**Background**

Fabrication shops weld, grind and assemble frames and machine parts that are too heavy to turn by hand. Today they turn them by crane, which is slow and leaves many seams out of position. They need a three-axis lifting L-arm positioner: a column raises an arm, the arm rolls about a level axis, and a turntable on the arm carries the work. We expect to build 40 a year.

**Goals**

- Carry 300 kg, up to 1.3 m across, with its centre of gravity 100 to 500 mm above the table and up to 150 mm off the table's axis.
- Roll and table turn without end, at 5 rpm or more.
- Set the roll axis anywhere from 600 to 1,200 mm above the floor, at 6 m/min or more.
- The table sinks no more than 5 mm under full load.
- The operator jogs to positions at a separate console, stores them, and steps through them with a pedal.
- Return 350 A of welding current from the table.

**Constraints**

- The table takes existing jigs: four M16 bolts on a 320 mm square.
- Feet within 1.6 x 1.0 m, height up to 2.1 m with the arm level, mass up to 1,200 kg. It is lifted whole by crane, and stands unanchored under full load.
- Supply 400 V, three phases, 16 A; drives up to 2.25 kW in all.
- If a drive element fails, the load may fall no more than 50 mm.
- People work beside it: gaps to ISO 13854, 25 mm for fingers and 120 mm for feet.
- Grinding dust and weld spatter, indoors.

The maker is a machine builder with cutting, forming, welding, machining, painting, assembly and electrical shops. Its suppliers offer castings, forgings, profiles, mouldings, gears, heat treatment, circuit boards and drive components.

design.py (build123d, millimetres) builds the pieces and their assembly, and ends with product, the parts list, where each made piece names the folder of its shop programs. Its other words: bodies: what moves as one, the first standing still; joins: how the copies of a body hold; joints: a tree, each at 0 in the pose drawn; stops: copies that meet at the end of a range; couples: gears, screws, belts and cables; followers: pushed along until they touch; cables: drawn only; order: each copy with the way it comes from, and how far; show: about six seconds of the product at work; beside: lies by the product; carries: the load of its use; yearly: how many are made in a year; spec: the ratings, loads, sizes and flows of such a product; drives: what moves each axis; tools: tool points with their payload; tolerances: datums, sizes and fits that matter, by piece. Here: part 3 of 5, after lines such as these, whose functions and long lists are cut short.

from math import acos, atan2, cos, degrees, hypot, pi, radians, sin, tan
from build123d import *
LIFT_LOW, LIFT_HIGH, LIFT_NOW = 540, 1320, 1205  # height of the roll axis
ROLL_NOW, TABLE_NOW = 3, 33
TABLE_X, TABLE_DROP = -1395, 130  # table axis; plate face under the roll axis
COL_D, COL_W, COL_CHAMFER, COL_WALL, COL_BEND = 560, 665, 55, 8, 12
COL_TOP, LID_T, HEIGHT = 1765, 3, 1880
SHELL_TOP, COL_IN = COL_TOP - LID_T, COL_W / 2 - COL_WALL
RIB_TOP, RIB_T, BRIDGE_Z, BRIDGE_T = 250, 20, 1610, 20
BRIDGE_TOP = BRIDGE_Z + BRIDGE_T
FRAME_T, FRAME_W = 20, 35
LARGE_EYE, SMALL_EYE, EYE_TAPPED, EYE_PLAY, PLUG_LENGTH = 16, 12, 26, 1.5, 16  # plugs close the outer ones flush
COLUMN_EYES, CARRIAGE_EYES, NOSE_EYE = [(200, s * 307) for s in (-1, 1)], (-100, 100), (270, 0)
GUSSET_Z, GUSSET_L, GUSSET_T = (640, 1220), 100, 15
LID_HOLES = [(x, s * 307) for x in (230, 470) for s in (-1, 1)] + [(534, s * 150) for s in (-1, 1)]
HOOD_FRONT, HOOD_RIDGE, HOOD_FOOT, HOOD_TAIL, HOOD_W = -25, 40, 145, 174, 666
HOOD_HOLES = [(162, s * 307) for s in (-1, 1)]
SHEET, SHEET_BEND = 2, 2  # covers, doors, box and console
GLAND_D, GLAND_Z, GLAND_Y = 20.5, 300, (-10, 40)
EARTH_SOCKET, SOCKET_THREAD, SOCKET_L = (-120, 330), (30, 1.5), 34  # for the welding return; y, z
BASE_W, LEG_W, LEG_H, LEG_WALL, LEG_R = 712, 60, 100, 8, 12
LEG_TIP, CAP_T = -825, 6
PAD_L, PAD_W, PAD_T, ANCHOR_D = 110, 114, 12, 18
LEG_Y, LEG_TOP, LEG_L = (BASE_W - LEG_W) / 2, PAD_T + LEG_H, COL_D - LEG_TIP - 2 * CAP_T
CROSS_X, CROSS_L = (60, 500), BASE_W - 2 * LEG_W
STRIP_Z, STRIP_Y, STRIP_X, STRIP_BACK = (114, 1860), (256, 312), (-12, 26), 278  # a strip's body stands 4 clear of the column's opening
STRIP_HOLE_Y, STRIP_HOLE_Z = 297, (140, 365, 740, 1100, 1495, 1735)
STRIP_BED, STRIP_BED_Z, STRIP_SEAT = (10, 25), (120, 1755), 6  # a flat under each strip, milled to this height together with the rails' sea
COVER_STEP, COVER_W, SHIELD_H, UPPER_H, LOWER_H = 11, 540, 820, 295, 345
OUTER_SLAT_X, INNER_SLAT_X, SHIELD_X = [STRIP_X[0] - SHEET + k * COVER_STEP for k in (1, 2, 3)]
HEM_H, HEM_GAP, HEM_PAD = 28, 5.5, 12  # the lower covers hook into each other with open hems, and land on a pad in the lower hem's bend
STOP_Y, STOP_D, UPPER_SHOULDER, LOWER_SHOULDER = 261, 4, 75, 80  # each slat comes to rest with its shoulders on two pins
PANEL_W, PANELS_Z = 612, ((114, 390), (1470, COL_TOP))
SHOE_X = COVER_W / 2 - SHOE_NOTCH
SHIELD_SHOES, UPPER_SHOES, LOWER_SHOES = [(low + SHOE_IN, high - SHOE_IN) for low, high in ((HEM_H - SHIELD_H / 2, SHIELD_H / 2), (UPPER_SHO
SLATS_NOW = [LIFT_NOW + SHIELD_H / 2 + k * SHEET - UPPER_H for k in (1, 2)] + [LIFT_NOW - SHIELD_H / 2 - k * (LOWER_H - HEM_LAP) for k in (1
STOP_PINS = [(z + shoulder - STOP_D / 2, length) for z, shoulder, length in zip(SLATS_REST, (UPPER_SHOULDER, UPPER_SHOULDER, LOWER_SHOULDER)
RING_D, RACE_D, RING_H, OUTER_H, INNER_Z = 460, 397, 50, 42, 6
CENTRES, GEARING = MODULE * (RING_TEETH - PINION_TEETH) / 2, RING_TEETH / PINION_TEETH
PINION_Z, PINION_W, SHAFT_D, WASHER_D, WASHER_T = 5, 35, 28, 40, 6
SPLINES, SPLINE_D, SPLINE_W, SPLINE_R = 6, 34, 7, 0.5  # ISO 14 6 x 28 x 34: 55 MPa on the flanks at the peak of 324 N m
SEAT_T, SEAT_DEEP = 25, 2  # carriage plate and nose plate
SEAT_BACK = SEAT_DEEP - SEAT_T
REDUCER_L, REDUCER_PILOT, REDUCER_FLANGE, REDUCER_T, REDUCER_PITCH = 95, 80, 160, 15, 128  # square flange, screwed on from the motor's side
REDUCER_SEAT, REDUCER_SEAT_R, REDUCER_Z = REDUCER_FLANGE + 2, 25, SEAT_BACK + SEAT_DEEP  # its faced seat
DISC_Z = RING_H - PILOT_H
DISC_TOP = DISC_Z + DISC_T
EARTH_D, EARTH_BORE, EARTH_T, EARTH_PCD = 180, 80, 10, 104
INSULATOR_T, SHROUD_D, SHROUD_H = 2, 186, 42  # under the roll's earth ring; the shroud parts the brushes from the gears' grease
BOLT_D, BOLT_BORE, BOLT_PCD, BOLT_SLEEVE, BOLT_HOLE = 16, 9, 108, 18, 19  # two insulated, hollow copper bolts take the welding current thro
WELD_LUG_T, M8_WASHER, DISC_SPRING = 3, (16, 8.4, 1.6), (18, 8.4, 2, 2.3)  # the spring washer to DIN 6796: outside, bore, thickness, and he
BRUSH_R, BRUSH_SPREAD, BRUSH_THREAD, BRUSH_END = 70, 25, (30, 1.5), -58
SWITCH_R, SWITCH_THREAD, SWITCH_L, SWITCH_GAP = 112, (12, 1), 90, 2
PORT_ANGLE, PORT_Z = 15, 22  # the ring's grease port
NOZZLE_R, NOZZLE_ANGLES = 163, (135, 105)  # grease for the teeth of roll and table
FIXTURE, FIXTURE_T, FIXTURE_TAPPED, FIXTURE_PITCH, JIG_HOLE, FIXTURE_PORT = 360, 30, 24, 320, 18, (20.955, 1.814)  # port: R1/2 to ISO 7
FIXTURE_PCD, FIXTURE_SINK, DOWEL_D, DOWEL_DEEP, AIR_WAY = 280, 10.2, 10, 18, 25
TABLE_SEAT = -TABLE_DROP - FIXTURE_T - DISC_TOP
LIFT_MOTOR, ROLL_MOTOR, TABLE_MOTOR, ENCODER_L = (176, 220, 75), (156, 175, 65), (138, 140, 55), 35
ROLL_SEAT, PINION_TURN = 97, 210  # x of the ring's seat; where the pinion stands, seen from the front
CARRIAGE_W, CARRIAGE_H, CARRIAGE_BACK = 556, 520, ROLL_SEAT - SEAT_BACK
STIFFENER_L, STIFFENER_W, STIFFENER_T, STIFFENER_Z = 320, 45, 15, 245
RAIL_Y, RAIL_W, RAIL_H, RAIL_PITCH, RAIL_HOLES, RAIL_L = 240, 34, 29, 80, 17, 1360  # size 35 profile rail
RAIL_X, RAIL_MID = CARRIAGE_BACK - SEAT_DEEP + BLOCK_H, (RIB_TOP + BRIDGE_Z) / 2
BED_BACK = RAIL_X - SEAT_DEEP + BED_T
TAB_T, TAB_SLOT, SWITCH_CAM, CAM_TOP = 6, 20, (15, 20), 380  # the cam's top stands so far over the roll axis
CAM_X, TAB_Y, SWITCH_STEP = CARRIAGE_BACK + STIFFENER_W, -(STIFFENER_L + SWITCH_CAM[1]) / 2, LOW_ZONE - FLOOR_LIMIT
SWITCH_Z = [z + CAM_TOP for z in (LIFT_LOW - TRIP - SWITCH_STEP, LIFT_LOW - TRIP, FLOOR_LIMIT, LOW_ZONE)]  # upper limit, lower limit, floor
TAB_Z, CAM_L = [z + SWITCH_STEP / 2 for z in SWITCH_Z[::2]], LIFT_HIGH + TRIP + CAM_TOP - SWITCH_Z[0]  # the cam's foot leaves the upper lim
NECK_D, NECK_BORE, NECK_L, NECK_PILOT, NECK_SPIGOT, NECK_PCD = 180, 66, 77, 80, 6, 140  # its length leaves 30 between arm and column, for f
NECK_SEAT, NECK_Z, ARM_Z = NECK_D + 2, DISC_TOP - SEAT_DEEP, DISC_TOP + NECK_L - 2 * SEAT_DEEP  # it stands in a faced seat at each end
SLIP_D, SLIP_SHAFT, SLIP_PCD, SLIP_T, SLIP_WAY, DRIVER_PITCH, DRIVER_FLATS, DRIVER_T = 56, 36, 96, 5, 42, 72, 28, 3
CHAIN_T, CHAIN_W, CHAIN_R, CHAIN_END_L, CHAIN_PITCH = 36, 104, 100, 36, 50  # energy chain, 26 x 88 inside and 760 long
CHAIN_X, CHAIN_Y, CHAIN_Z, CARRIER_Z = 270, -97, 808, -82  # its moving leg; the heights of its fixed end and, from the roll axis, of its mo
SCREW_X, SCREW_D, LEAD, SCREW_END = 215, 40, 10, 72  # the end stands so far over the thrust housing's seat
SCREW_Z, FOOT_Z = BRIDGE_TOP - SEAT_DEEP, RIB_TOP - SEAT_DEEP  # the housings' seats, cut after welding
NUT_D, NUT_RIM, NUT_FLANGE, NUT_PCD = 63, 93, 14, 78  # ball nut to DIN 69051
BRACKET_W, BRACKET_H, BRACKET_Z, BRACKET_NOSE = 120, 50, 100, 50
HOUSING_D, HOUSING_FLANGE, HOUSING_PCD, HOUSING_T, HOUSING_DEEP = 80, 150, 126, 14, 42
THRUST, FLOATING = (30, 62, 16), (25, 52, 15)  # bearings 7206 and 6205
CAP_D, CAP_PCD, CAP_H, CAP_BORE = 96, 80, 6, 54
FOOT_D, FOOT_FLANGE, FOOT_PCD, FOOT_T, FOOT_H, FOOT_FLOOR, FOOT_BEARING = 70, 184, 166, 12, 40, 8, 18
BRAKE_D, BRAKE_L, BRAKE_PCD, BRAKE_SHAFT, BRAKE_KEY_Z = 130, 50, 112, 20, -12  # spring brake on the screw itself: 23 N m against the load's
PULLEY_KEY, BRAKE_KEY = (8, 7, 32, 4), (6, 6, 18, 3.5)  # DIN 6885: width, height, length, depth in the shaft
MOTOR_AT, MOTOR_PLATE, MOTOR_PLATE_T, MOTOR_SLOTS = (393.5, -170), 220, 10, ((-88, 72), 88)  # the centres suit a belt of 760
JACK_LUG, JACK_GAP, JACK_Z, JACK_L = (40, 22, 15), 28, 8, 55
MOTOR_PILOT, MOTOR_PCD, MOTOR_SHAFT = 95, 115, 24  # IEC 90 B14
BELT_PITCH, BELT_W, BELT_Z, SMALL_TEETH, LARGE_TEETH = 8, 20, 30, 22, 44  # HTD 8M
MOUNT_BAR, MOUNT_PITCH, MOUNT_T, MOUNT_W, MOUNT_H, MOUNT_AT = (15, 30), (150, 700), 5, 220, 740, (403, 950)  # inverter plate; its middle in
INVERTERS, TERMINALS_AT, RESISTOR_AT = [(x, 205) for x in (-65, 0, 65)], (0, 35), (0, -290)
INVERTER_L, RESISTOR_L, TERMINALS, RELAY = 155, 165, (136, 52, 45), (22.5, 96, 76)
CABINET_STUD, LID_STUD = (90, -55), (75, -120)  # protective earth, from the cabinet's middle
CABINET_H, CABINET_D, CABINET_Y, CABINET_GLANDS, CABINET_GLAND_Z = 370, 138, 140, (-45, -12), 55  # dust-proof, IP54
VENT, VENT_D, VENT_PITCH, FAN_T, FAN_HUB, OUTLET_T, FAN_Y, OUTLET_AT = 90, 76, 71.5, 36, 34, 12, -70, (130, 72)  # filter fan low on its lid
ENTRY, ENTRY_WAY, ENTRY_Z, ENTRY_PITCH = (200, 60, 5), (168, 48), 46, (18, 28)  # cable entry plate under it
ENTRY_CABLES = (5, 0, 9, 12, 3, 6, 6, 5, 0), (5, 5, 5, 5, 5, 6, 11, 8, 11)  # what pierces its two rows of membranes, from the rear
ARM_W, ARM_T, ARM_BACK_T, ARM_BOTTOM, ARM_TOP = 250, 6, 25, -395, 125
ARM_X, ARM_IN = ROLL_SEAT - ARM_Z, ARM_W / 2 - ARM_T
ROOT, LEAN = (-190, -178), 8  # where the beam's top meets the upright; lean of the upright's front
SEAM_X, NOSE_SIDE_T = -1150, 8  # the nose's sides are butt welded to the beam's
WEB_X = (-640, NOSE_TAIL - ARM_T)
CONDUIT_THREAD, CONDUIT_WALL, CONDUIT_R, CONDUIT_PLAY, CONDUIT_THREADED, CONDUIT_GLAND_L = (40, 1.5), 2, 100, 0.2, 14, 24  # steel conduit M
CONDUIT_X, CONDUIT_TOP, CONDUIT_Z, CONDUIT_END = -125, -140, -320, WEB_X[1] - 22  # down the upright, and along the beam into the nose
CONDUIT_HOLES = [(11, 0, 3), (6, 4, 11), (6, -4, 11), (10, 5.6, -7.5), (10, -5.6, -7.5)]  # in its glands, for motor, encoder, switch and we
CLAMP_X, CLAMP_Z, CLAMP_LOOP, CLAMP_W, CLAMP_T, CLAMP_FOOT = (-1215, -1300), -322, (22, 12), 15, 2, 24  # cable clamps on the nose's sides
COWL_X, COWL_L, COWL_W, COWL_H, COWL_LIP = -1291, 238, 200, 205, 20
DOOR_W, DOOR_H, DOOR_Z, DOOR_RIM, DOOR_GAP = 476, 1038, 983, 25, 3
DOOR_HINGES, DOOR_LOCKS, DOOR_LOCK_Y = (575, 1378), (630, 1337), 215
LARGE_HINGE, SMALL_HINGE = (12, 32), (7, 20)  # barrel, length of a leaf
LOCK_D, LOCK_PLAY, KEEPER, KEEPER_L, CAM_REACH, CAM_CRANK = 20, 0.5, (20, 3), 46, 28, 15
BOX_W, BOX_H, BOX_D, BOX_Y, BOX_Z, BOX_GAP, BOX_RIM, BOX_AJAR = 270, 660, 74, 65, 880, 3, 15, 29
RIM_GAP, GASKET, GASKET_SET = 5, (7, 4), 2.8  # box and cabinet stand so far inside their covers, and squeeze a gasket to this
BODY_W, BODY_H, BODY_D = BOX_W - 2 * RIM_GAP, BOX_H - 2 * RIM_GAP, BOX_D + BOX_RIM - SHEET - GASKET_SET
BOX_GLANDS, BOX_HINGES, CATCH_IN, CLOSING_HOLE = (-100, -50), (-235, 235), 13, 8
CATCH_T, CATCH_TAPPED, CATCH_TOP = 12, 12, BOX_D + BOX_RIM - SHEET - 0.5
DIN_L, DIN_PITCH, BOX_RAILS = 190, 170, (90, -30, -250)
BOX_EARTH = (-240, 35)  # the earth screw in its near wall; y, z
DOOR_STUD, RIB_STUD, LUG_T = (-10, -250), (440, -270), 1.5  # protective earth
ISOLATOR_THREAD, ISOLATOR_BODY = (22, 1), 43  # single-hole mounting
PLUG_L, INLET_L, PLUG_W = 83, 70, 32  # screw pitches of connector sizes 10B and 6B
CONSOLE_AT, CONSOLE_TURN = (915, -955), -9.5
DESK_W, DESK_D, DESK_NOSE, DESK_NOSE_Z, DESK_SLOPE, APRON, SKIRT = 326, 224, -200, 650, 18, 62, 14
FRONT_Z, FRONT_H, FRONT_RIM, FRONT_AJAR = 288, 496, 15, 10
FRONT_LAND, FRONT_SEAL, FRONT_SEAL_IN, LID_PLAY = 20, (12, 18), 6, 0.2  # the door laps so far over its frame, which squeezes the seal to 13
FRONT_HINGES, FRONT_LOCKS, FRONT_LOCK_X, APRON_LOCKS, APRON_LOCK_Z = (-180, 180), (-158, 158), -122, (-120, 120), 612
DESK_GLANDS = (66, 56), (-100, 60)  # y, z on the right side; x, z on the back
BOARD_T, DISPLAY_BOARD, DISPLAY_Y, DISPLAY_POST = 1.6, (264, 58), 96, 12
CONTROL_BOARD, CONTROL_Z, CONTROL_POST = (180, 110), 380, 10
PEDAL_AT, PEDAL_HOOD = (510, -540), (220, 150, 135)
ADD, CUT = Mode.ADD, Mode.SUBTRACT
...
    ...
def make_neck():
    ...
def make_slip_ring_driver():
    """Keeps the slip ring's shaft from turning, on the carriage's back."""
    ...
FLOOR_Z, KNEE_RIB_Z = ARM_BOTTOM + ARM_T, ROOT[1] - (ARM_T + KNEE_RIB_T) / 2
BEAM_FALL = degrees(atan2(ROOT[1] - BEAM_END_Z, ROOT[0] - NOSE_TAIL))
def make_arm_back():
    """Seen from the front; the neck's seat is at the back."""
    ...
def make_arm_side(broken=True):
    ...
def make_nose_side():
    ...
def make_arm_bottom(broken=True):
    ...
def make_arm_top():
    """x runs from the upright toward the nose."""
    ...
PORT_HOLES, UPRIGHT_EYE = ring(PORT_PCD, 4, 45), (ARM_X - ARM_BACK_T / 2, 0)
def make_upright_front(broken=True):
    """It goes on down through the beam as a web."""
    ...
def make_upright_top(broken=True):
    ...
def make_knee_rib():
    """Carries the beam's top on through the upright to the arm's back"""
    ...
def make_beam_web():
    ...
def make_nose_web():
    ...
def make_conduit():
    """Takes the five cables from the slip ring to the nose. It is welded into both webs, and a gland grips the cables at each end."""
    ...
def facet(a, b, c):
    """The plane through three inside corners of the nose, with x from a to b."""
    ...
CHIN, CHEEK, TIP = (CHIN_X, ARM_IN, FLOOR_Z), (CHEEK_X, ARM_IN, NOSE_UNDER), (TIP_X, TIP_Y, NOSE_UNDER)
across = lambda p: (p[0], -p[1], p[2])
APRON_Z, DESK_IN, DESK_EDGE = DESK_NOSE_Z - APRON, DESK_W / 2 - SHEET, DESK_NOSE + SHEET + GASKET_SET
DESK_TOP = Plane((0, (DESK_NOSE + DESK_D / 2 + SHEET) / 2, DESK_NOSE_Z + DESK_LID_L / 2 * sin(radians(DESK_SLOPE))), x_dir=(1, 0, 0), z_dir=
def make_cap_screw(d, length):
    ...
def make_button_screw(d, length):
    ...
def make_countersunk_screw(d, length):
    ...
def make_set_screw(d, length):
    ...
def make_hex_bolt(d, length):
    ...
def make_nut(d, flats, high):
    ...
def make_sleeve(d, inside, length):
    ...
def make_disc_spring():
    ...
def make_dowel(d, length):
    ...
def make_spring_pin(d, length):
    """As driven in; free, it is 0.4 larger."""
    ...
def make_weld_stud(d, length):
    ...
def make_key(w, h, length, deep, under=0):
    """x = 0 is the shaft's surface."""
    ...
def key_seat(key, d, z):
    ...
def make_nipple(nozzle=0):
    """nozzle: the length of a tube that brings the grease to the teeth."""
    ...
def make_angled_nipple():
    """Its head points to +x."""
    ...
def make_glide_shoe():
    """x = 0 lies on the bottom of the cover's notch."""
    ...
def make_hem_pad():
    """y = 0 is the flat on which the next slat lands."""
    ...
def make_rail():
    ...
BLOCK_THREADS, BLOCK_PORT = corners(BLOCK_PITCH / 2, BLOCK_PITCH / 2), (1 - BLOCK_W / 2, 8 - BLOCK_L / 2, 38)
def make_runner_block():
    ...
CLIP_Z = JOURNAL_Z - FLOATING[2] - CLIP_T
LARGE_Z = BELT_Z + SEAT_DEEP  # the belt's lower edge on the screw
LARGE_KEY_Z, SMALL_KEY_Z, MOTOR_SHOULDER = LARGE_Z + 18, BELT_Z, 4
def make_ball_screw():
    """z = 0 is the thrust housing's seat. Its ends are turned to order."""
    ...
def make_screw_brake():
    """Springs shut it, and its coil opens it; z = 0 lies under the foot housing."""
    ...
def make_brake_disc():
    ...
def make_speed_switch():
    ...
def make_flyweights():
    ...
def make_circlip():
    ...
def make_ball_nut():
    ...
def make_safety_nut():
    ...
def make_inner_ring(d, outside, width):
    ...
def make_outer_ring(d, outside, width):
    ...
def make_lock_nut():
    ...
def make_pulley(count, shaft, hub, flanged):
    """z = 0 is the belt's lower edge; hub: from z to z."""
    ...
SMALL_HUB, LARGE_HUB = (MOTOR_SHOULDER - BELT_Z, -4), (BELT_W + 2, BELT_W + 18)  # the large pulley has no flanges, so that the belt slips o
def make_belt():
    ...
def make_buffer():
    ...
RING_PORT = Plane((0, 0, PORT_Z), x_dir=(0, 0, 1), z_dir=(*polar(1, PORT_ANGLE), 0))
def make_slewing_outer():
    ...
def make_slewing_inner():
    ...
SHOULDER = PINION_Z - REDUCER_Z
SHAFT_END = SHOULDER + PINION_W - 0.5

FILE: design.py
def make_reducer_case():
    """z = 0 is the mounting face."""
    with BuildPart() as p:
        with BuildSketch():
            RectangleRounded(REDUCER_FLANGE, REDUCER_FLANGE, REDUCER_SEAT_R)
            holes(11, REDUCER_HOLES)
            holes(REDUCER_PILOT - 10, [(0, 0)])
        extrude(amount=-REDUCER_T)
        turned([(20.05, 20), (39, 20), (REDUCER_PILOT / 2 - 0.02, 19), (REDUCER_PILOT / 2 - 0.02, -REDUCER_T), (75, -REDUCER_T), (68, -22), (68, -42), (75, -42), (75, -78), (66, -82),
                (66, -REDUCER_L), (10.05, -REDUCER_L), (10.05, -72), (55, -72), (55, -30), (20.05, -30)])
    return p.part


def make_reducer_output():
    with BuildPart() as p:
        turned([(0, -48), (53, -48), (53, -30.1), (20, -30.1), (20, SHOULDER), (SHAFT_D / 2, SHOULDER), (SHAFT_D / 2, SHAFT_END - 1), (SHAFT_D / 2 - 1, SHAFT_END), (0, SHAFT_END)])
        extrude(Pos(0, 0, SHOULDER) * splines(SPLINE_D - 1, SPLINE_W - 0.04), SHAFT_END - SHOULDER - 1, dir=(0, 0, 1))
        bore(8, SHAFT_END - 20, SHAFT_END)
    return p.part


def make_reducer_input():
    with BuildPart() as p:
        with BuildSketch(Plane.XY.offset(-70)):
            Circle(52)
            holes(14, ring(70, 8))
        extrude(amount=21.9)
        boss(20, -REDUCER_L, -70)
    return p.part


def make_stator(d, length, brake, flange_holes=()):
    """A finned housing from z = 0 down, with the terminal box toward +x."""
    r = d / 2
    with BuildPart() as p:
        with BuildSketch(Plane.XY.offset(-20)):
            Circle(r - 10)
            with PolarLocations(r - 6, 24):
                Rectangle(11.8, 3)
        extrude(amount=20 - length)
        boss(d - 20, -20, 0)
        block(r - 20, r + 45, -40, 40, -110, -30)
        if flange_holes:
            boss(MOTOR_PILOT, 0, 3)
            bore(8, -16, 0, flange_holes)
        bore(0.52 * d + 1, 15 - length, -25)
        bore(25.1, -length, 3)
    return p.part


def make_rotor(d, length, brake, shaft=0):
    with BuildPart() as p:
        boss(25, -length - brake + 10, 0)
        boss(0.52 * d, 15.1 - length, -25.1)
        boss(0.6 * d, -length - 18, -length - 10)  # brake disc
        boss(10, -length - brake - 20, -length)
        if shaft:
            boss(25, 0, MOTOR_SHOULDER)
            boss(MOTOR_SHAFT, MOTOR_SHOULDER, MOTOR_SHOULDER + shaft)
            key_seat(PULLEY_KEY, MOTOR_SHAFT, SMALL_KEY_Z)
    return p.part


def make_brake(d, length, brake):
    r = d / 2 - 4
    with BuildPart() as p:
        turned([(13, -length), (r, -length), (r, 12 - length - brake), (r - 12, -length - brake), (6, -length - brake), (6, 9 - length - brake), (13, 9 - length - brake)])
        bore(0.6 * d + 2, -length - 18.3, -length - 9.7)
    return p.part


def make_encoder():
    with BuildPart() as p:
        turned([(5.05, 0), (29, 0), (29, 3 - ENCODER_L), (26, -ENCODER_L), (0, -ENCODER_L), (0, -21), (5.05, -21)])
        boss(14, 25, 42, [(0, -ENCODER_L / 2)], Plane.YZ)  # M12 socket
    return p.part


BRUSH_TOP = DISC_Z - EARTH_T


def make_brush_holder():
    with BuildPart() as p:
        boss(BRUSH_THREAD[0], SEAT_BACK, BRUSH_TOP - 6)
        hexagon(36, SEAT_BACK - 12, SEAT_BACK)
        boss(22, BRUSH_END, SEAT_BACK - 12)  # terminal
        bore(22.1, -INSULATOR_T, BRUSH_TOP)
    return p.part


def make_proximity_switch():
    """z = 0 is the sensing face."""
    with BuildPart() as p:
        boss(SWITCH_THREAD[0], 8 - SWITCH_L, 0)
        boss(9, -SWITCH_L, 8 - SWITCH_L)
    return p.part


SLIP_Z, SLIP_CAP = ARM_Z + ARM_BACK_T, 12
SLIP_TIP = SEAT_BACK - 12 - SLIP_Z


def make_slip_ring_stator():
    """z = 0 bears on the arm's back, inside the upright; the unit comes out through the port."""
    with BuildPart() as p:
        with BuildSketch():
            Circle(NECK_PILOT / 2)
            SlotCenterToCenter(SLIP_PCD, 18, rotation=22.5)
            holes(5.5, SLIP_HOLES)
        extrude(amount=SLIP_T)
        boss(NECK_PILOT - 0.1, -4, 0)
        boss(SLIP_D, -100, SLIP_CAP)
        bore(SLIP_SHAFT + 0.1, -100, -10)
        bore(SLIP_SHAFT + 6.1, -90.1, -79.9)
    return p.part


def make_slip_ring_rotor():
    r = SLIP_SHAFT / 2
    with BuildPart() as p:
        turned([(0, -10.1), (r, -10.1), (r, SLIP_TIP + 5), (r - 5, SLIP_TIP), (0, SLIP_TIP)])
        boss(SLIP_SHAFT + 6, -90, -80)  # bearing
        block(DRIVER_FLATS / 2, r, -r, r, SLIP_TIP, SLIP_TIP + 25, CUT)
        block(-r, -DRIVER_FLATS / 2, -r, r, SLIP_TIP, SLIP_TIP + 25, CUT)
    return p.part


# ---- Bought: electrics


def make_device(w, length, high):
    """A case with a screw tab at each end."""
    with BuildPart() as p:
        with BuildSketch():
            RectangleRounded(w, length, 3)
        extrude(amount=high)
        block(-12, 12, -length / 2 - 14, length / 2 + 14, 0, 3)
        bore(5.5, 0, 3, ends((0, 0), length + 14))
        with Locations((0, length / 4, high)), GridLocations(1, 8, 1, 6):
            Box(w - 20, 3, 3, mode=CUT)
    return p.part


def make_inverter():
    """Its heat sink lies on the plate; the air rises between the fins."""
    with BuildPart() as p:
        add(make_device(60, INVERTER_L, 130))
        with Locations((0, 0, 24)), GridLocations(8, 1, 7, 1):
            Box(5, INVERTER_L, 40, mode=CUT)
    return p.part


def make_filter(high, hub=0):
    """A louvred case; z = 0 lies on the wall."""
    with BuildPart() as p:
        with BuildSketch():
            RectangleRounded(VENT, VENT, 4)
        extrude(amount=high)
        bore(VENT_D, 0, high - 3)
        bore(4, 0, 8, VENT_HOLES)
        with Locations((0, 0, high)), GridLocations(1, 14, 1, 5):
            Box(VENT_D - 6, 10, 6, mode=CUT)
        if hub:
            boss(hub, 4, high - 3)
    return p.part


def make_chain_end():
    x, y = CHAIN_W / 2, CHAIN_END_L / 2
    with BuildPart() as p:
        block(-x, x, -y, y, 0, CHAIN_T)
        block(8 - x, x - 8, -y, y, 5, CHAIN_T, CUT)
        bore(5.5, 0, 5, beside((0, 0), CHAIN_PITCH))
    return p.part


def make_entry_plate():
    """A membrane stays shut until a cable pierces it."""
    with BuildPart() as p:
        with BuildSketch():
            RectangleRounded(*ENTRY[:2], 6)
            holes(4.5, ENTRY_HOLES)
            for row, cables in enumerate(ENTRY_CABLES):
                for k, d in enumerate(cables):
                    if d:
                        holes(d, [membrane(row, k)])
        extrude(amount=ENTRY[2])
    return p.part


def make_din_rail():
    """35 x 7.5 to EN 60715."""
    with BuildPart() as p:
        block(-DIN_L / 2, DIN_L / 2, -17.5, 17.5, 6.5, 7.5)
        block(-DIN_L / 2, DIN_L / 2, -13.5, 13.5, 0, 7.5)
        block(-DIN_L / 2, DIN_L / 2, -12.5, 12.5, 1, 7.5, CUT)
        bore(4.5, 0, 1, beside((0, 0), DIN_PITCH))
    return p.part


def make_module(w, length, high, poles):
    """Clips on a 35 mm rail."""
    with BuildPart() as p:
        block(-w / 2, w / 2, -length / 2, length / 2, 4.5, 0.72 * high)
        block(-w / 2, w / 2, -22, 22, 7.5, high)
        block(-w / 2, w / 2, -17.5, 17.5, 6.5, 7.5, CUT)
        block(-w / 2, w / 2, -16.8, 16.8, 4.5, 7.5, CUT)
        bore(4, 0.72 * high - 4, 0.72 * high, [(w * ((k + 0.5) / poles - 0.5), s * (length / 2 - 5)) for k in range(poles) for s in (-1, 1)])
    return p.part


def make_gland(d, cable, length=24):
    """z = 0 bears on the wall."""
    with BuildPart() as p:
        boss(d, -14, 0)
        hexagon(d + 4, 0, 6)
        turned([(0, 6), (d / 2 + 1, 6), (d / 2 + 1, length - 5), (d / 2 - 2, length), (0, length)])
        bore(cable, -14, length)
    return p.part


def make_conduit_gland():
    """z = 0 lies on the conduit's end. Its rubber insert has a hole for each cable."""
    d, length = CONDUIT_THREAD[0], CONDUIT_GLAND_L
    with BuildPart() as p:
        hexagon(d + 6, 2 - CONDUIT_THREADED, 6)
        turned([(0, 6), (d / 2 + 2, 6), (d / 2 + 2, length - 5), (d / 2 - 2, length), (0, length)])
        bore(d, -CONDUIT_THREADED, 0)
        for size, x, y in CONDUIT_HOLES:
            bore(size, 0, length, [(x, y)])
    return p.part


def make_cable_clamp():
    """z = 0 lies on the wall; the cables run along x."""
    (high, wide), t = CLAMP_LOOP, CLAMP_T
    with BuildPart() as p:
        with BuildSketch(Plane.YZ), Locations((0, wide / 2 + t)):
            SlotOverall(high + 2 * t, wide + 2 * t)
            SlotOverall(high, wide, mode=CUT)
        extrude(amount=CLAMP_W / 2, both=True)
        block(-CLAMP_W / 2, CLAMP_W / 2, 0, CLAMP_FOOT + CLAMP_W / 2, 0, t)
        bore(6.4, 0, t, [(0, CLAMP_FOOT)])
    return p.part


def make_earth_socket():
    with BuildPart() as p:
        turned([(0, -SOCKET_L), (7, -SOCKET_L), (7, -20), (15, -20), (15, 0), (21, 0), (19, 14), (6.5, 14), (6.5, -14), (0, -14)])
    return p.part


def make_connector_base(length):
    with BuildPart() as p:
        with BuildSketch():
            RectangleRounded(43, length + 10, 4)
            holes(4.5, corners(PLUG_W / 2, length / 2))
        extrude(amount=4)
        with BuildSketch():
            RectangleRounded(43, length - 10, 5)
        extrude(amount=28)
        block(-17, 17, 10 - length / 2, length / 2 - 10, -14, 0)  # insert
        block(-17, 17, 10 - length / 2, length / 2 - 10, 16, 28, CUT)
        boss(2.5, 16, 26, [(s * 8, y) for s in (-1, 1) for y in (-14, 0, 14)])
        block(-26, -21.5, 12 - length / 2, length / 2 - 12, 12, 34)  # locking lever
    return p.part


HOOD_H = 82


def make_plug_hood():
    with BuildPart() as p:
        for z, w, length in ((28, 43, PLUG_L - 10), (HOOD_H - 22, 41, PLUG_L - 14), (HOOD_H, 37, 44)):
            with BuildSketch(Plane.XY.offset(z)):
                RectangleRounded(w, length, 6)
        loft(ruled=True)
        block(-17, 17, 10 - PLUG_L / 2, PLUG_L / 2 - 10, 26, 28)
        hexagon(29, HOOD_H, HOOD_H + 7)
        boss(26, HOOD_H + 7, HOOD_H + 20)
    return p.part


def operator(back):
    """The threaded body of a switch for a 16 mm hole."""
    boss(16, -12, 0)
    block(-5.5, 5.5, -5.5, 5.5, -back, -12)


def make_dome_button():
    with BuildPart() as p:
        boss(22, 0, 11)
        fillet(p.edges().sort_by(Axis.Z)[-1], 8.5)
        operator(28)
    return p.part


def make_toggle():
    with BuildPart() as p:
        hexagon(18, 0, 4)
        turned([(0, 4), (7, 4), (5.5, 9), (2.8, 13), (2.5, 21), (0, 22)])
        operator(28)
    return p.part


def make_selector():
    with BuildPart() as p:
        turned([(0, 0), (11, 0), (11, 4), (9, 6), (0, 6)])
        with BuildSketch(Plane.XY.offset(6)):
            SlotOverall(17, 5, rotation=120)
        extrude(amount=13)
        operator(28)
    return p.part


def make_push_button():
    with BuildPart() as p:
        turned([(0, 0), (11, 0), (11, 6), (9.5, 7), (9, 7), (9, 9), (8, 10), (0, 10)])
        operator(28)
    return p.part


def make_stop_button():
    with BuildPart() as p:
        turned([(0, 0), (11, 0), (11, 8), (15.5, 10), (15.5, 17), (13, 19), (0, 20)])
        operator(40)
    return p.part


KNOB_SEAT = 16


def make_isolator():
    """z = 0 is the door's face."""
    with BuildPart() as p:
        with BuildSketch(Plane.XY.offset(-SHEET)):
            RectangleRounded(ISOLATOR_BODY, ISOLATOR_BODY, 4)
        extrude(amount=-48)
        boss(ISOLATOR_THREAD[0], -SHEET, 4.5)
        block(-2.5, 2.5, -2.5, 2.5, 4.5, KNOB_SEAT)
        bore(3, KNOB_SEAT - 6, KNOB_SEAT)
    return p.part


def make_isolator_plate():
    with BuildPart() as p:
        with BuildSketch():
            window(-22, 22, -22, 30, 3, ADD)
        extrude(amount=6)
        bore(31, 0, 4.8)
        bore(8, 0, 6)
    return p.part


def make_isolator_knob():
    with BuildPart() as p:
        boss(24, 6, 13)
        with BuildSketch(Plane.XY.offset(13)):
            SlotOverall(30, 9, rotation=90)
        extrude(amount=12)
        block(-2.55, 2.55, -2.55, 2.55, 6, KNOB_SEAT, CUT)
        bore(3.3, KNOB_SEAT, 25)
        bore(6.2, KNOB_SEAT + 2, 25)
    return p.part


def make_pedal():
    """Its guard hood is open toward -x."""
    length, w, h = PEDAL_HOOD
    with BuildPart() as p:
        block(-length / 2, length / 2, -w / 2, w / 2, 0, h)
        fillet(p.edges().filter_by(Axis.X).group_by(Axis.Z)[-1], 30)
        offset(amount=-3, openings=p.faces().sort_by(Axis.X)[0])
        with BuildSketch(Plane.XZ):
            Polygon((-60, 3), (length / 2 - 3, 3), (length / 2 - 3, 50), (60, 50), (-60, 25), align=None)
        extrude(amount=40, both=True)
    return p.part


# ---- Bought: hinges and locks


def make_hinge_leaf(d, length):
    """Two alike make a hinge, and meet at z = 0; the tab at -x is welded on."""
    r = d / 2
    with BuildPart() as p:
        turned([(0, -length), (r - 1.5, -length), (r, 1.5 - length), (r, 0), (0, 0)])
        block(-d - 1.5, -2, -r - 0.3, r + 0.3, 2 - length, -2)
        bore(r + 0.1, -length, 0)
    return p.part


def make_hinge_pin(d, length):
    with BuildPart() as p:
        turned([(0, 2 - length), (d / 4 + 0.07, 2 - length), (d / 4 + 0.07, -2), (d / 4, -2), (d / 4, length + 0.2), (d / 2 - 1, length + 0.2), (d / 4, length + 2), (0, length + 2)])
    return p.part


LOCK_GRIP = DOOR_RIM + KEEPER[1] + LOCK_PLAY  # from the door's face to the cam


def make_lock_barrel():
    with BuildPart() as p:
        turned([(7.05, -20), (LOCK_D / 2, -20), (LOCK_D / 2, 0), (12.5, 0), (12.5, 2), (10, 5), (8.1, 5), (8.1, -2), (7.05, -2)])
    return p.part


def make_lock_spindle():
    with BuildPart() as p:
        turned([(0, -LOCK_GRIP), (7, -LOCK_GRIP), (7, -2), (8, -2), (8, 0), (0, 0)])
        block(-4, 4, -1.5, 1.5, 0, 4)  # double bit
        block(-4, 4, -4, 4, -LOCK_GRIP - 2.8, -LOCK_GRIP)
        bore(5, -LOCK_GRIP - 3, -LOCK_GRIP + 8)
    return p.part


def make_closing_screw():
    """Sprung back in its collar; screwed in, it stands 6.5 out of the door's back."""
    r = CLOSING_HOLE / 2 + 0.025
    with BuildPart() as p:
        turned([(0, -SHEET), (r, -SHEET), (r, 0), (4.75, 0), (4.75, 8), (2, 8), (2, 14.5), (4.2, 14.5), (4.2, 17.5), (0, 17.5)])
        block(-5, 5, -0.6, 0.6, 16, 17.5, CUT)
    return p.part


def make_lock_cam():
    with BuildPart() as p:
        with BuildSketch(Plane.XY.offset(-LOCK_GRIP)):
            window(-9, CAM_REACH, -8, 8, 5, ADD)
            Rectangle(8.1, 8.1, mode=CUT)
        extrude(amount=-3)
    return p.part


def make_lid_cam():
    """Cranked, so that it swings clear of the console's chin. Locked, it stands upright under its keeper, where lifting the lid can't turn it."""
    crank = LOCK_GRIP + CAM_CRANK
    with BuildPart() as p:
        add(make_lock_cam())
        block(12, CAM_REACH, -8, 8, -crank, 0, CUT)
        block(9, 12, -8, 8, -crank, -LOCK_GRIP)
        with BuildSketch(Plane.XY.offset(-crank)) as s:
            window(9, CAM_REACH, -8, 8, mode=ADD)
            fillet(s.vertices().group_by(Axis.X)[-1], 5)
        extrude(amount=-3)
    return p.part


def make_jig():
    """The user's welding jig: a cross of square tube with a post, a top bar and two uprights."""
    with BuildPart() as p:
        with BuildSketch():
            RectangleRounded(FIXTURE, FIXTURE, 20)
            holes(JIG_HOLE, FIXTURE_BOLTS)
        extrude(amount=6)
        boss(DOWEL_D - 0.03, -7, 0, FIXTURE_DOWELS)
        for x, y, z in ((690, 25, 6), (25, 890, 6), (25, 890, 285)):
            block(-x, x, -y, y, z, z + 50)
        boss(60, 56, 285)
        for x in (-215, 295):
            block(x - 17.5, x + 17.5, -17.5, 17.5, 56, 610)
            block(x - 22, x + 22, -200, 200, 610, 615)
            block(x + 18, x + 22, -200, 200, 615, 640)
        for x in (-690, 684):
            block(x, x + 6, -25, 25, 56, 82)
        for y, z in ((-830, 56), (824, 56), (-770, 335), (764, 335)):
            block(-25, 25, y, y + 6, z, z + 50)
        boss(10, 335, 500)
        for z in (8, 287):
            block(-23, 23, -890, 890, z, z + 46, CUT)
        for x in (-690, 25):
            block(x, x + 665, -23, 23, 8, 54, CUT)
    return p.part


# ---- Places


def facing(way, x, y, z):
    """A frame whose z points that way and whose y points up."""
    return Plane((x, y, z), x_dir=Vector(0, 0, 1).cross(Vector(way)), z_dir=way).location


def swung(axis, angle):
    return Pos(*axis) * Rot(0, 0, angle) * Pos(*axis).inverse()


def on(frame, points, z=0):
    return [frame * Pos(x, y, z) for x, y in points]


FRONT, BACK, NEAR, FAR, UP, DOWN = (-1, 0, 0), (1, 0, 0), (0, -1, 0), (0, 1, 0), (0, 0, 1), (0, 0, -1)
HOME, OVER = Location(), Rot(180, 0, 0)
CARRIAGE = facing(FRONT, ROLL_SEAT, 0, LIFT_NOW)
HUB = CARRIAGE * Rot(0, 0, -ROLL_NOW)
ARM = Pos(0, 0, LIFT_NOW) * Rot(ROLL_NOW, 0, 0)
ARM_BACK = HUB * Pos(0, 0, ARM_Z)
SEATS = CARRIAGE * Rot(0, 0, PINION_TURN), ARM * Pos(TABLE_X, 0, TABLE_SEAT)
TURNS = -ROLL_NOW, TABLE_NOW
TABLE = SEATS[1] * Rot(0, 0, TABLE_NOW)
FIXTURE_FACE = TABLE * Pos(0, 0, DISC_TOP + FIXTURE_T)
PLATES = (CARRIAGE, ROLL_POINTS), (SEATS[1], TABLE_POINTS)
RINGS = CARRIAGE * Rot(0, 0, NOZZLE_ANGLES[0] - PORT_ANGLE), SEATS[1]
REDUCERS = [seat * Pos(CENTRES, 0, REDUCER_Z) for seat in SEATS]
CASES = REDUCERS[0] * Rot(0, 0, -PINION_TURN), REDUCERS[1]
OUTPUTS = [at * Rot(0, 0, GEARING * turn) for at, turn in zip(REDUCERS, TURNS)]
ROLL_DRIVE, TABLE_DRIVE = [at * Pos(0, 0, -REDUCER_L) * Rot(0, 0, turn) for at, turn in zip(REDUCERS, (60, 180))]
SCREW, FOOT, LIFT_DRIVE = Pos(SCREW_X, 0, SCREW_Z), Pos(SCREW_X, 0, FOOT_Z), Pos(*MOTOR_AT, BRIDGE_TOP) * Rot(0, 0, 90)
TRIP_SWITCH = FOOT * Pos(0, 0, -BRAKE_L)
JACK = facing(FRONT, MOTOR_AT[0] - MOTOR_PLATE / 2 - JACK_GAP, MOTOR_AT[1], BRIDGE_TOP)
RUNNERS = [CARRIAGE * Pos(x, y, ROLL_SEAT - RAIL_X) * Rot(0, 0, 180 * (x < 0)) for x, y in BLOCKS]
SLATS = [facing(BACK, x, 0, z) for x, z in zip([INNER_SLAT_X, OUTER_SLAT_X] * 2, SLATS_NOW)]
SHIELD = facing(BACK, SHIELD_X, 0, LIFT_NOW)
SHOES = [at * Pos(s * SHOE_X, y, SHEET / 2) * Rot(0, 0, 90 - 90 * s) for at, heights in zip([SHIELD, *SLATS], [SHIELD_SHOES] + [UPPER_SHOES] * 2 + [LOWER_SHOES] * 2) for s in (-1, 1) for y in heights]
PINS = [[facing(BACK, STRIP_X[0], s * STOP_Y, z) for s in (-1, 1)] for z, _ in STOP_PINS]
NUT = Pos(SCREW_X, 0, LIFT_NOW + BRACKET_Z)
RAILS = [Plane((RAIL_X, s * RAIL_Y, RAIL_MID), x_dir=(0, s, 0), z_dir=FRONT).location for s in (-1, 1)]
MOUNT = facing(FAR, MOUNT_AT[0], MOUNT_FACE, MOUNT_AT[1])
CABINET = MOUNT * Pos(0, CABINET_Y)
CABINET_FACE, ENTRY_FACE = CABINET * Pos(0, 0, CABINET_D + GASKET_SET + SHEET), CABINET * Pos(0, -CABINET_H / 2, ENTRY_Z) * Rot(90, 0, 0)
VENTS = CABINET_FACE * Pos(0, FAN_Y), CABINET * OUTLET.location
CARRIER = facing(BACK, CARRIAGE_BACK, CHAIN_Y, LIFT_NOW + CARRIER_Z)
CHAIN_ENDS = facing(FRONT, CHAIN_X + 2 * CHAIN_R + CHAIN_T / 2, CHAIN_Y, CHAIN_Z), CARRIER * Pos(0, 0, CARRIER_REACH)
PEEP = ARM * facet(CHIN, across(CHIN), across(TIP)).location
SWITCHES = [facing(FRONT, CAM_X + SWITCH_GAP, TAB_Y, z) for z in SWITCH_Z] + on(CARRIAGE, ROLL_POINTS["switch"], RING_H - SWITCH_GAP) + on(SEATS[1], TABLE_POINTS["switch"], DISC_Z - SWITCH_GAP)
CONDUIT_ENDS = ARM * Pos(CONDUIT_X, 0, CONDUIT_TOP) * Rot(0, 0, 90), ARM * facing(FRONT, CONDUIT_END, 0, CONDUIT_Z)
CLAMPS = [ARM * facing((0, -s, 0), x, s * ARM_IN, CLAMP_Z) for s in (-1, 1) for x in CLAMP_X]
BRUSHES = [place for plate, at in PLATES for place in on(plate, at["brushes"])]
REAR = facing(BACK, COL_D, 0, 0)
DOOR = facing(FRONT, COL_D, 0, DOOR_Z)
DOOR_AXIS = (COL_D + LARGE_HINGE[0] / 2 + 0.3, -(DOOR_W + DOOR_GAP) / 2, 0)
BOX = facing(BACK, COL_D + BOX_GAP, BOX_Y, BOX_Z)
BOX_AXIS = (COL_D + BOX_GAP + BOX_D, BOX_Y - BOX_W / 2 - SMALL_HINGE[0] / 2 - 0.3, 0)
BOX_FACE = swung(BOX_AXIS, -BOX_AJAR) * BOX * Pos(0, 0, BOX_D + BOX_RIM)
DIN_RAILS = on(BOX, [(0, y) for y in BOX_RAILS], SHEET) + on(MOUNT, [TERMINALS_AT], SHEET)
CATCHES = [frame * Rot(0, 0, turn) * Pos(-CATCH_T / 2, h / 2 - CATCH_IN, z) * Plane.YZ.location
           for frame, h, z in ((BOX, BODY_H, CATCH_TOP), (CABINET_FACE, CABINET_H, -SHEET)) for turn in (0, 180)]
CONSOLE = Pos(*CONSOLE_AT, 0) * Rot(0, 0, CONSOLE_TURN)
DESK_BACK = CONSOLE * facing(NEAR, 0, DESK_D / 2, 0)
DESK_AXIS = (DESK_W / 2 + SMALL_HINGE[0] / 2 + 0.3, -DESK_D / 2, 0)
DESK_FACE = CONSOLE * swung(DESK_AXIS, FRONT_AJAR) * facing(NEAR, 0, -DESK_D / 2 - FRONT_RIM, FRONT_Z)
FACE = CONSOLE * DESK_TOP.location
DISPLAY, CONTROLLER = FACE * Pos(0, DISPLAY_Y, -DISPLAY_POST - BOARD_T), DESK_BACK * Pos(0, CONTROL_Z, CONTROL_POST)
DOOR_HINGE = [Pos(*DOOR_AXIS[:2], z) * Rot(0, 0, 90) for z in DOOR_HINGES]
BOX_HINGE = [Pos(*BOX_AXIS[:2], BOX_Z + z) for z in BOX_HINGES]
DESK_HINGE = [CONSOLE * Pos(*DESK_AXIS[:2], FRONT_Z + z) * Rot(0, 0, -90) for z in FRONT_HINGES]
LOCKS = on(REAR, [(DOOR_LOCK_Y, z) for z in DOOR_LOCKS]) + [at * Rot(0, 0, -90) for at in on(DESK_FACE, [(FRONT_LOCK_X, y) for y in FRONT_LOCKS])] + [
    CONSOLE * facing(NEAR, x, DESK_NOSE, APRON_LOCK_Z) * Rot(0, 0, 90) for x in APRON_LOCKS]
KEEPERS = [Pos(COL_D - DOOR_RIM - KEEPER[1], DOOR_LOCK_Y + 34, z) * Rot(0, 0, -90) for z in DOOR_LOCKS] + [
    CONSOLE * Pos(-DESK_IN, DOOR_RIM - DESK_D / 2 - FRONT_RIM, FRONT_Z + z) for z in FRONT_LOCKS] + [
    CONSOLE * facing(FRONT, s * (DESK_IN - KEEPER_L / 2), DESK_NOSE + 57, APRON_LOCK_Z + CAM_REACH + LID_PLAY) for s in (-1, 1)]
GLANDS = on(REAR, [(y, GLAND_Z) for y in GLAND_Y]) + [BOX * Pos(x, -BODY_H / 2, BOX_D / 2) * Rot(90, 0, 0) for x in BOX_GLANDS] + [
    CONSOLE * facing(FAR, DESK_GLANDS[1][0], DESK_D / 2, DESK_GLANDS[1][1])] + [CABINET * Pos(x, CABINET_H / 2, CABINET_GLAND_Z) * Rot(-90, 0, 0) for x in CABINET_GLANDS]
DESK_GLAND = CONSOLE * facing(BACK, DESK_W / 2, *DESK_GLANDS[0])
STUDS = [BOX_FACE * Pos(*DOOR_STUD, -SHEET), CABINET * Pos(*CABINET_STUD, SHEET) * OVER, CABINET_FACE * Pos(*LID_STUD, -SHEET)]
BOX_BONDING, BONDING = BOX * Pos(SHEET - BODY_W / 2, *BOX_EARTH) * Rot(0, -90, 0), Pos(*RIB_STUD, RIB_TOP + LUG_T)
COWL = ARM * Pos(COWL_X, 0, ARM_BOTTOM)
PEDAL = Pos(*PEDAL_AT, 0) * Rot(0, 0, CONSOLE_TURN)


def tail(frame, motor):
    """Where a motor's encoder sits."""
    return frame * Pos(0, 0, -motor[1] - motor[2])


ENCODERS = tail(LIFT_DRIVE, LIFT_MOTOR), tail(ROLL_DRIVE, ROLL_MOTOR) * Rot(0, 0, 90), tail(TABLE_DRIVE, TABLE_MOTOR)

if __name__ == "__main__":

    def copies(piece, places):
        return [at * piece for at in places]

    m6_button, m5_button, m4_button = make_button_screw(6, 12), make_button_screw(5, 8), make_button_screw(4, 6)
    m5_long, m4_nut, m6_nut, m6_stud = make_button_screw(5, 10), make_nut(4, 7, 3.2), make_nut(6, 10, 5.2), make_weld_stud(6, 12)
    case, output, cycloid, encoder = make_reducer_case(), make_reducer_output(), make_reducer_input(), make_encoder()

    assembly = Compound(children=[
        *copies(make_leg(), [facing(BACK, LEG_TIP + CAP_T, s * LEG_Y, PAD_T + LEG_H / 2) for s in (-1, 1)]),  # Leg
        *copies(make_cross_tube(), [facing(FAR, x, -CROSS_L / 2, PAD_T + LEG_H / 2) for x in CROSS_X]),  # Cross tube
        *copies(make_leg_cap(), [facing(BACK, x, s * LEG_Y, PAD_T + LEG_H / 2) for x in (LEG_TIP, COL_D - CAP_T) for s in (-1, 1)]),  # Leg cap
        *copies(make_foot_pad(), [Pos(x, s * (CROSS_L + PAD_W) / 2, 0) * Rot(0, 0, 90 - 90 * s) for x in (LEG_TIP + PAD_L / 2, COL_D - PAD_L / 2) for s in (-1, 1)]),  # Foot pad
        Pos(0, 0, LEG_TOP) * make_base_plate(),  # Base plate-1
        Pos(0, 0, LEG_TOP) * make_column_shell(),  # Column shell-1
        Pos(0, 0, RIB_TOP - RIB_T) * make_lower_rib(),  # Lower rib-1
        RAILS[0] * make_rail_bed(),  # Rail bed-1
        RAILS[1] * make_free_rail_bed(),  # Free rail bed-1
        *copies(make_strip_bed(), [Pos(-STRIP_BED[0] / 2, s * STRIP_HOLE_Y, 0) for s in (-1, 1)]),  # Strip bed
        *copies(make_gusset(), [Pos(BED_BACK, s * COL_IN, z) * Rot(0, 0, -90 * (s > 0)) for z in GUSSET_Z for s in (-1, 1)]),  # Gusset
        *copies(make_switch_tab(), [facing(FRONT, BED_BACK + TAB_T, TAB_Y, z) for z in TAB_Z]),  # Switch tab
        *copies(make_plate_bar(), [facing(BACK, MOUNT_AT[0], MOUNT_BAR[0] / 2 - COL_IN, z) for _, z in ends(MOUNT_AT, MOUNT_PITCH[1])]),  # Plate bar
        *copies(make_lock_keeper(), KEEPERS),  # Lock keeper
        Pos(0, 0, BRIDGE_Z) * make_bridge(),  # Bridge-1
        JACK * make_jack_lug(),  # Jack lug-1
        Pos(0, 0, SHELL_TOP - FRAME_T) * make_top_frame(),  # Top frame-1
        Pos(0, 0, SHELL_TOP) * make_column_lid(),  # Column lid-1
        *copies(m6_button, on(HOME, LID_HOLES, COL_TOP)),  # Lid screw
        *copies(make_set_screw(LARGE_EYE, PLUG_LENGTH), on(HOME, COLUMN_EYES, COL_TOP) + on(SEATS[1], [NOSE_EYE], SEAT_DEEP)),  # Eye plug
        Pos(0, 0, COL_TOP) * make_hood(),  # Hood-1
        *copies(make_hood_side(), [facing(NEAR, 0, y, COL_TOP) for y in (SHEET - HOOD_W / 2, HOOD_W / 2)]),  # Hood side
        *copies(m6_button, on(HOME, HOOD_HOLES, COL_TOP + SHEET)),  # Hood screw
        # front covers
        HOME * make_left_strip(),  # Left edge strip-1
        HOME * make_right_strip(),  # Right edge strip-1
        *copies(make_spring_pin(STOP_D, STOP_PINS[0][1]), PINS[0] + PINS[2]),  # Stop pin
        *copies(make_spring_pin(STOP_D, STOP_PINS[1][1]), PINS[1]),  # Short stop pin
        SHIELD * make_shield(),  # Shield-1
        *copies(make_upper_slat(), SLATS[:2]),  # Upper slat
        *copies(make_lower_slat(), SLATS[2:]),  # Lower slat
        *copies(make_glide_shoe(), SHOES),  # Glide shoe
        *copies(make_hem_pad(), [at * Pos(0, SHEET + HEM_PAD, -HEM_GAP / 2) for at in (SHIELD * Pos(0, -SHIELD_H / 2), SLATS[2])]),  # Hem pad
        facing(FRONT, STRIP_X[0], 0, 0) * make_lower_panel(),  # Lower front panel-1
        facing(FRONT, STRIP_X[0], 0, 0) * make_upper_panel(),  # Upper front panel-1
        *copies(make_button_screw(6, 25), [facing(FRONT, STRIP_X[0] - SHEET * any(a < z < b for a, b in PANELS_Z), s * STRIP_HOLE_Y, z) for z in STRIP_HOLE_Z for s in (-1, 1)]),  # Strip screw
        *copies(make_shield_post(), on(CARRIAGE, POSTS, SEAT_DEEP)),  # Shield post
        *copies(m6_button, on(CARRIAGE, POSTS, ROLL_SEAT - SHIELD_X)),  # Shield screw
        # lift
        *copies(make_rail(), RAILS),  # Rail
        *copies(make_cap_screw(8, 30), [at for rail in RAILS for at in on(rail, [(0, y) for y in RAIL_STATIONS], RAIL_H - 12)]),  # Rail screw
        *copies(make_runner_block(), RUNNERS),  # Runner block
        *copies(make_angled_nipple(), [at * Plane(BLOCK_PORT, x_dir=DOWN, z_dir=FRONT).location for at in RUNNERS]),  # Block nipple
        *copies(make_cap_screw(8, 35), on(CARRIAGE, BLOCK_HOLES, SEAT_DEEP)),  # Block screw
        *copies(make_buffer(), on(HOME, BUFFERS, RIB_TOP) + [at * OVER for at in on(HOME, BUFFERS, BRIDGE_Z)]),  # Buffer
        SCREW * make_ball_screw(),  # Ball screw-1
        NUT * make_ball_nut(),  # Ball nut-1
        NUT * Pos(0, 0, -NUT_FLANGE) * make_safety_nut(),  # Safety nut-1
        NUT * make_nut_bracket(),  # Nut bracket-1
        *copies(make_cap_screw(8, 30), [at * OVER for at in on(NUT, NUT_HOLES, -NUT_FLANGE)]),  # Nut screw
        *copies(make_cap_screw(12, 40), on(CARRIAGE, BRACKET_BOLTS, SEAT_DEEP)),  # Bracket screw
        SCREW * make_thrust_housing(),  # Thrust housing-1
        *copies(make_inner_ring(*THRUST), [SCREW * Pos(0, 0, -k * THRUST[2]) for k in (2, 1)]),  # Thrust bearing inner
        *copies(make_outer_ring(*THRUST), [SCREW * Pos(0, 0, -k * THRUST[2]) for k in (2, 1)]),  # Thrust bearing outer
        SCREW * make_lock_nut(),  # Bearing nut-1
        SCREW * Pos(0, 0, HOUSING_T) * make_bearing_cap(),  # Bearing cap-1
        *copies(m6_button, on(SCREW, CAP_HOLES, HOUSING_T + CAP_H)),  # Cap screw
        *copies(make_cap_screw(10, 30), on(SCREW, HOUSING_HOLES, HOUSING_T)),  # Housing screw
        FOOT * make_foot_housing(),  # Foot housing-1
        FOOT * Pos(0, 0, FOOT_BEARING) * make_inner_ring(*FLOATING),  # Foot bearing inner-1
        FOOT * Pos(0, 0, FOOT_BEARING) * make_outer_ring(*FLOATING),  # Foot bearing outer-1
        SCREW * Pos(0, 0, CLIP_Z) * make_circlip(),  # Circlip-1
        *copies(make_cap_screw(8, 25), on(FOOT, FOOT_HOLES, FOOT_T)),  # Foot screw
        FOOT * make_screw_brake(),  # Screw brake-1
        FOOT * make_brake_disc(),  # Screw brake disc-1
        FOOT * Pos(BRAKE_SHAFT / 2, 0, BRAKE_KEY_Z) * make_key(*BRAKE_KEY),  # Brake key-1
        *copies(make_cap_screw(6, 60), [at * OVER for at in on(FOOT, BRAKE_HOLES, -BRAKE_L)]),  # Brake screw
        TRIP_SWITCH * make_speed_switch(),  # Overspeed switch-1
        TRIP_SWITCH * make_flyweights(),  # Flyweights-1
        *copies(make_cap_screw(4, 12), [at * OVER for at in on(TRIP_SWITCH, TRIP_HOLES, -4)]),  # Overspeed screw
        LIFT_DRIVE * make_stator(*LIFT_MOTOR, ring(MOTOR_PCD, 4, 45)),  # Lift stator-1
        LIFT_DRIVE * make_rotor(*LIFT_MOTOR, 50),  # Lift rotor-1
        LIFT_DRIVE * make_brake(*LIFT_MOTOR),  # Lift brake-1
        ENCODERS[0] * encoder,  # Lift encoder-1
        Pos(*MOTOR_AT, BRIDGE_TOP) * make_motor_plate(),  # Motor plate-1
        *copies(make_cap_screw(8, 20), on(LIFT_DRIVE, ring(MOTOR_PCD, 4, 45), MOTOR_PLATE_T)),  # Motor screw
        *copies(make_sleeve(20, 10.5, 2), on(HOME, MOTOR_HOLES, BRIDGE_TOP + MOTOR_PLATE_T)),  # Motor plate washer
        *copies(make_cap_screw(10, 30), on(HOME, MOTOR_HOLES, BRIDGE_TOP + MOTOR_PLATE_T + 2)),  # Motor plate screw
        JACK * Pos(0, JACK_Z, JACK_L - JACK_GAP) * make_hex_bolt(8, JACK_L),  # Jack bolt-1
        JACK * Pos(0, JACK_Z, JACK_LUG[2]) * make_nut(8, 13, 6.8),  # Jack nut-1
        LIFT_DRIVE * Pos(0, 0, BELT_Z) * make_pulley(SMALL_TEETH, MOTOR_SHAFT, SMALL_HUB, True),  # Motor pulley-1
        SCREW * Pos(0, 0, LARGE_Z) * make_pulley(LARGE_TEETH, 25, LARGE_HUB, False),  # Screw pulley-1
        *copies(make_set_screw(6, 10), [LIFT_DRIVE * facing(NEAR, 0, -MOTOR_SHAFT / 2 - 10, BELT_Z + sum(SMALL_HUB) / 2), SCREW * facing(NEAR, 0, -22.5, LARGE_Z + sum(LARGE_HUB) / 2)]),  # Set screw
        Pos(0, 0, BRIDGE_TOP + BELT_Z) * make_belt(),  # Belt-1
        *copies(make_key(*PULLEY_KEY), [LIFT_DRIVE * Pos(MOTOR_SHAFT / 2, 0, SMALL_KEY_Z), SCREW * Pos(12.5, 0, LARGE_KEY_Z)]),  # Key
        # carriage
        CARRIAGE * make_carriage_plate(),  # Carriage plate-1
        *copies(make_stiffener(), [Pos(CARRIAGE_BACK, 0, LIFT_NOW + z) * Rot(0, 0, -90) for z in (-STIFFENER_Z, STIFFENER_Z - STIFFENER_T)]),  # Carriage rib
        Pos(CAM_X - SWITCH_CAM[0] / 2, TAB_Y, LIFT_NOW + CAM_TOP - CAM_L / 2) * make_switch_cam(),  # Switch cam-1
        CARRIER * make_chain_carrier(),  # Chain carrier-1
        *copies(make_cap_screw(6, 16), on(CARRIER, CARRIER_FOOT, MOUNT_T)),  # Carrier screw
        HUB * Pos(0, 0, SLIP_Z) * make_slip_ring_stator(),  # Slip ring stator-1
        CARRIAGE * Pos(0, 0, SLIP_Z) * make_slip_ring_rotor(),  # Slip ring rotor-1
        *copies(make_cap_screw(5, 12), on(HUB, SLIP_HOLES, SLIP_Z + SLIP_T)),  # Slip ring screw
        CARRIAGE * Pos(0, 0, SEAT_BACK - DRIVER_T) * make_slip_ring_driver(),  # Slip ring driver-1
        *copies(make_cap_screw(5, 12), [at * OVER for at in on(CARRIAGE, DRIVER_HOLES, SEAT_BACK - DRIVER_T)]),  # Driver screw
        CASES[0] * case,  # Roll reducer-1
        OUTPUTS[0] * output,  # Roll reducer shaft-1
        REDUCERS[0] * cycloid,  # Roll cycloid disc-1
        ROLL_DRIVE * make_stator(*ROLL_MOTOR),  # Roll stator-1
        ROLL_DRIVE * make_rotor(*ROLL_MOTOR),  # Roll rotor-1
        ROLL_DRIVE * make_brake(*ROLL_MOTOR),  # Roll brake-1
        ENCODERS[1] * encoder,  # Roll encoder-1
        # both turning axes: roll, then table
        *copies(make_cap_screw(10, 30), [at * OVER for frame in CASES for at in on(frame, REDUCER_HOLES, -REDUCER_T)]),  # Reducer screw
        *copies(make_pinion(), [at * Pos(0, 0, SHOULDER) for at in OUTPUTS]),  # Pinion
        *copies(make_end_washer(), [at * Pos(0, 0, SHOULDER + PINION_W) for at in OUTPUTS]),  # End washer
        *copies(make_countersunk_screw(8, 20), [at * Pos(0, 0, SHOULDER + PINION_W + WASHER_T + 0.04) for at in OUTPUTS]),  # Pinion screw
        *copies(make_slewing_outer(), RINGS),  # Slewing ring outer
        *copies(make_slewing_inner(), [seat * Rot(0, 0, turn) for seat, turn in zip(SEATS, TURNS)]),  # Slewing ring inner
        *copies(make_cap_screw(10, 50), [at for frame in RINGS for at in on(frame, RING_HOLES, OUTER_H - 8)]),  # Ring screw
        *copies(make_nipple(), [*[at * RING_PORT.offset(RING_D / 2).location for at in RINGS], CARRIAGE * Pos(*RACE_PORT[0], SEAT_BACK) * OVER, NUT * facing(BACK, NUT_RIM / 2, 0, -NUT_FLANGE / 2)]),  # Grease nipple
        *copies(make_nipple(PORT_Z - SEAT_BACK), [plate * Pos(*at["nozzle"][0], SEAT_BACK) * OVER for plate, at in PLATES]),  # Gear nipple
        *copies(make_cap_screw(10, 30), [at for disc in (HUB, TABLE) for at in on(disc, INNER_HOLES, DISC_TOP - COUNTERBORE[1])]),  # Disc screw
        HUB * Pos(0, 0, BOLT_Z) * make_insulator(),  # Insulator-1
        *copies(make_earth_ring(), [HUB * Pos(0, 0, BRUSH_TOP - INSULATOR_T), TABLE * Pos(0, 0, BRUSH_TOP)]),  # Earth ring
        *copies(make_countersunk_screw(6, 20), [at * OVER for at in on(HUB, EARTH_HOLES, BRUSH_TOP - INSULATOR_T + 0.08)]),  # Insulating screw
        *copies(make_countersunk_screw(6, 20), [at * OVER for at in on(TABLE, EARTH_HOLES, BRUSH_TOP + 0.08)]),  # Earth ring screw
        *copies(make_shroud(), [disc * Pos(0, 0, DISC_Z) for disc in (HUB, TABLE)]),  # Brush shroud
        *copies(make_brush_holder(), BRUSHES),  # Brush holder
        *copies(make_dowel(22, BRUSH_TOP), [at * Pos(0, 0, -INSULATOR_T) for at in BRUSHES[:2]] + BRUSHES[2:]),  # Brush
        *copies(make_proximity_switch(), SWITCHES),  # Proximity switch
        *copies(make_nut(12, 17, 4), [facing(BACK, BED_BACK + TAB_T, TAB_Y, z) for z in SWITCH_Z] + [place for plate, at in PLATES for place in on(plate, at["switch"], SEAT_BACK - 4)] + [facing(FRONT, BED_BACK, TAB_Y, z) for z in SWITCH_Z]),  # Switch nut
        # arm
        HUB * make_hub_flange(),  # Hub flange-1
        HUB * Pos(0, 0, NECK_Z) * make_neck(),  # Neck-1
        HUB * Pos(*NECK_DOWEL[0], NECK_Z + NECK_L / 2 - 50) * make_dowel(DOWEL_D, 100),  # Neck dowel-1
        *copies(make_cap_screw(16, 120), on(ARM_BACK, NECK_HOLES, ARM_BACK_T)),  # Arm screw
        ARM_BACK * make_arm_back(),  # Arm back-1
        *copies(make_sleeve(BOLT_SLEEVE, BOLT_D + 0.1, BOLT_L - 0.2), on(HUB, BOLT_HOLES, BOLT_Z)),  # Bolt sleeve
        *copies(make_current_bolt(), on(HUB, BOLT_HOLES, BOLT_Z)),  # Current bolt
        *copies(make_sleeve(18, 8.4, WELD_LUG_T), on(HUB, BOLT_HOLES, BOLT_Z + BOLT_L)),  # Welding lug
        *copies(make_sleeve(*M8_WASHER), on(HUB, BOLT_HOLES, LUG_TOP)),  # Lug washer
        *copies(make_disc_spring(), on(HUB, BOLT_HOLES, SPRING_Z)),  # Lug spring washer
        *copies(make_cap_screw(8, 150), on(HUB, BOLT_HOLES, SPRING_Z + DISC_SPRING[3])),  # Lug screw
        *copies(make_arm_side(), [ARM * facing(NEAR, 0, y, 0) for y in (-ARM_IN, ARM_W / 2)]),  # Arm side
        *copies(make_nose_side(), [ARM * facing(NEAR, 0, y, 0) for y in (-ARM_IN, ARM_IN + NOSE_SIDE_T)]),  # Nose side
        ARM * Pos(0, 0, ARM_BOTTOM) * make_arm_bottom(),  # Arm bottom-1
        ARM * Pos(ROOT[0], 0, ROOT[1]) * Rot(0, -BEAM_FALL, 0) * Rot(0, 0, 180) * make_arm_top(),  # Arm top-1
        ARM * make_upright_front(),  # Upright front-1
        ARM * Pos(0, 0, ARM_TOP - ARM_T) * make_upright_top(),  # Upright top-1
        ARM * Pos(0, 0, KNEE_RIB_Z) * make_knee_rib(),  # Knee rib-1
        ARM * facing(BACK, WEB_X[0], 0, FLOOR_Z) * make_beam_web(),  # Beam web-1
        ARM * facing(BACK, WEB_X[1], 0, FLOOR_Z) * make_nose_web(),  # Nose web-1
        ARM * Pos(*UPRIGHT_EYE, ARM_TOP) * make_set_screw(SMALL_EYE, PLUG_LENGTH),  # Small eye plug-1
        ARM * make_conduit(),  # Conduit-1
        *copies(make_conduit_gland(), CONDUIT_ENDS),  # Conduit gland
        *copies(m6_stud, [at * Pos(0, CLAMP_FOOT) * OVER for at in CLAMPS]),  # Clamp stud
        *copies(make_cable_clamp(), CLAMPS),  # Cable clamp
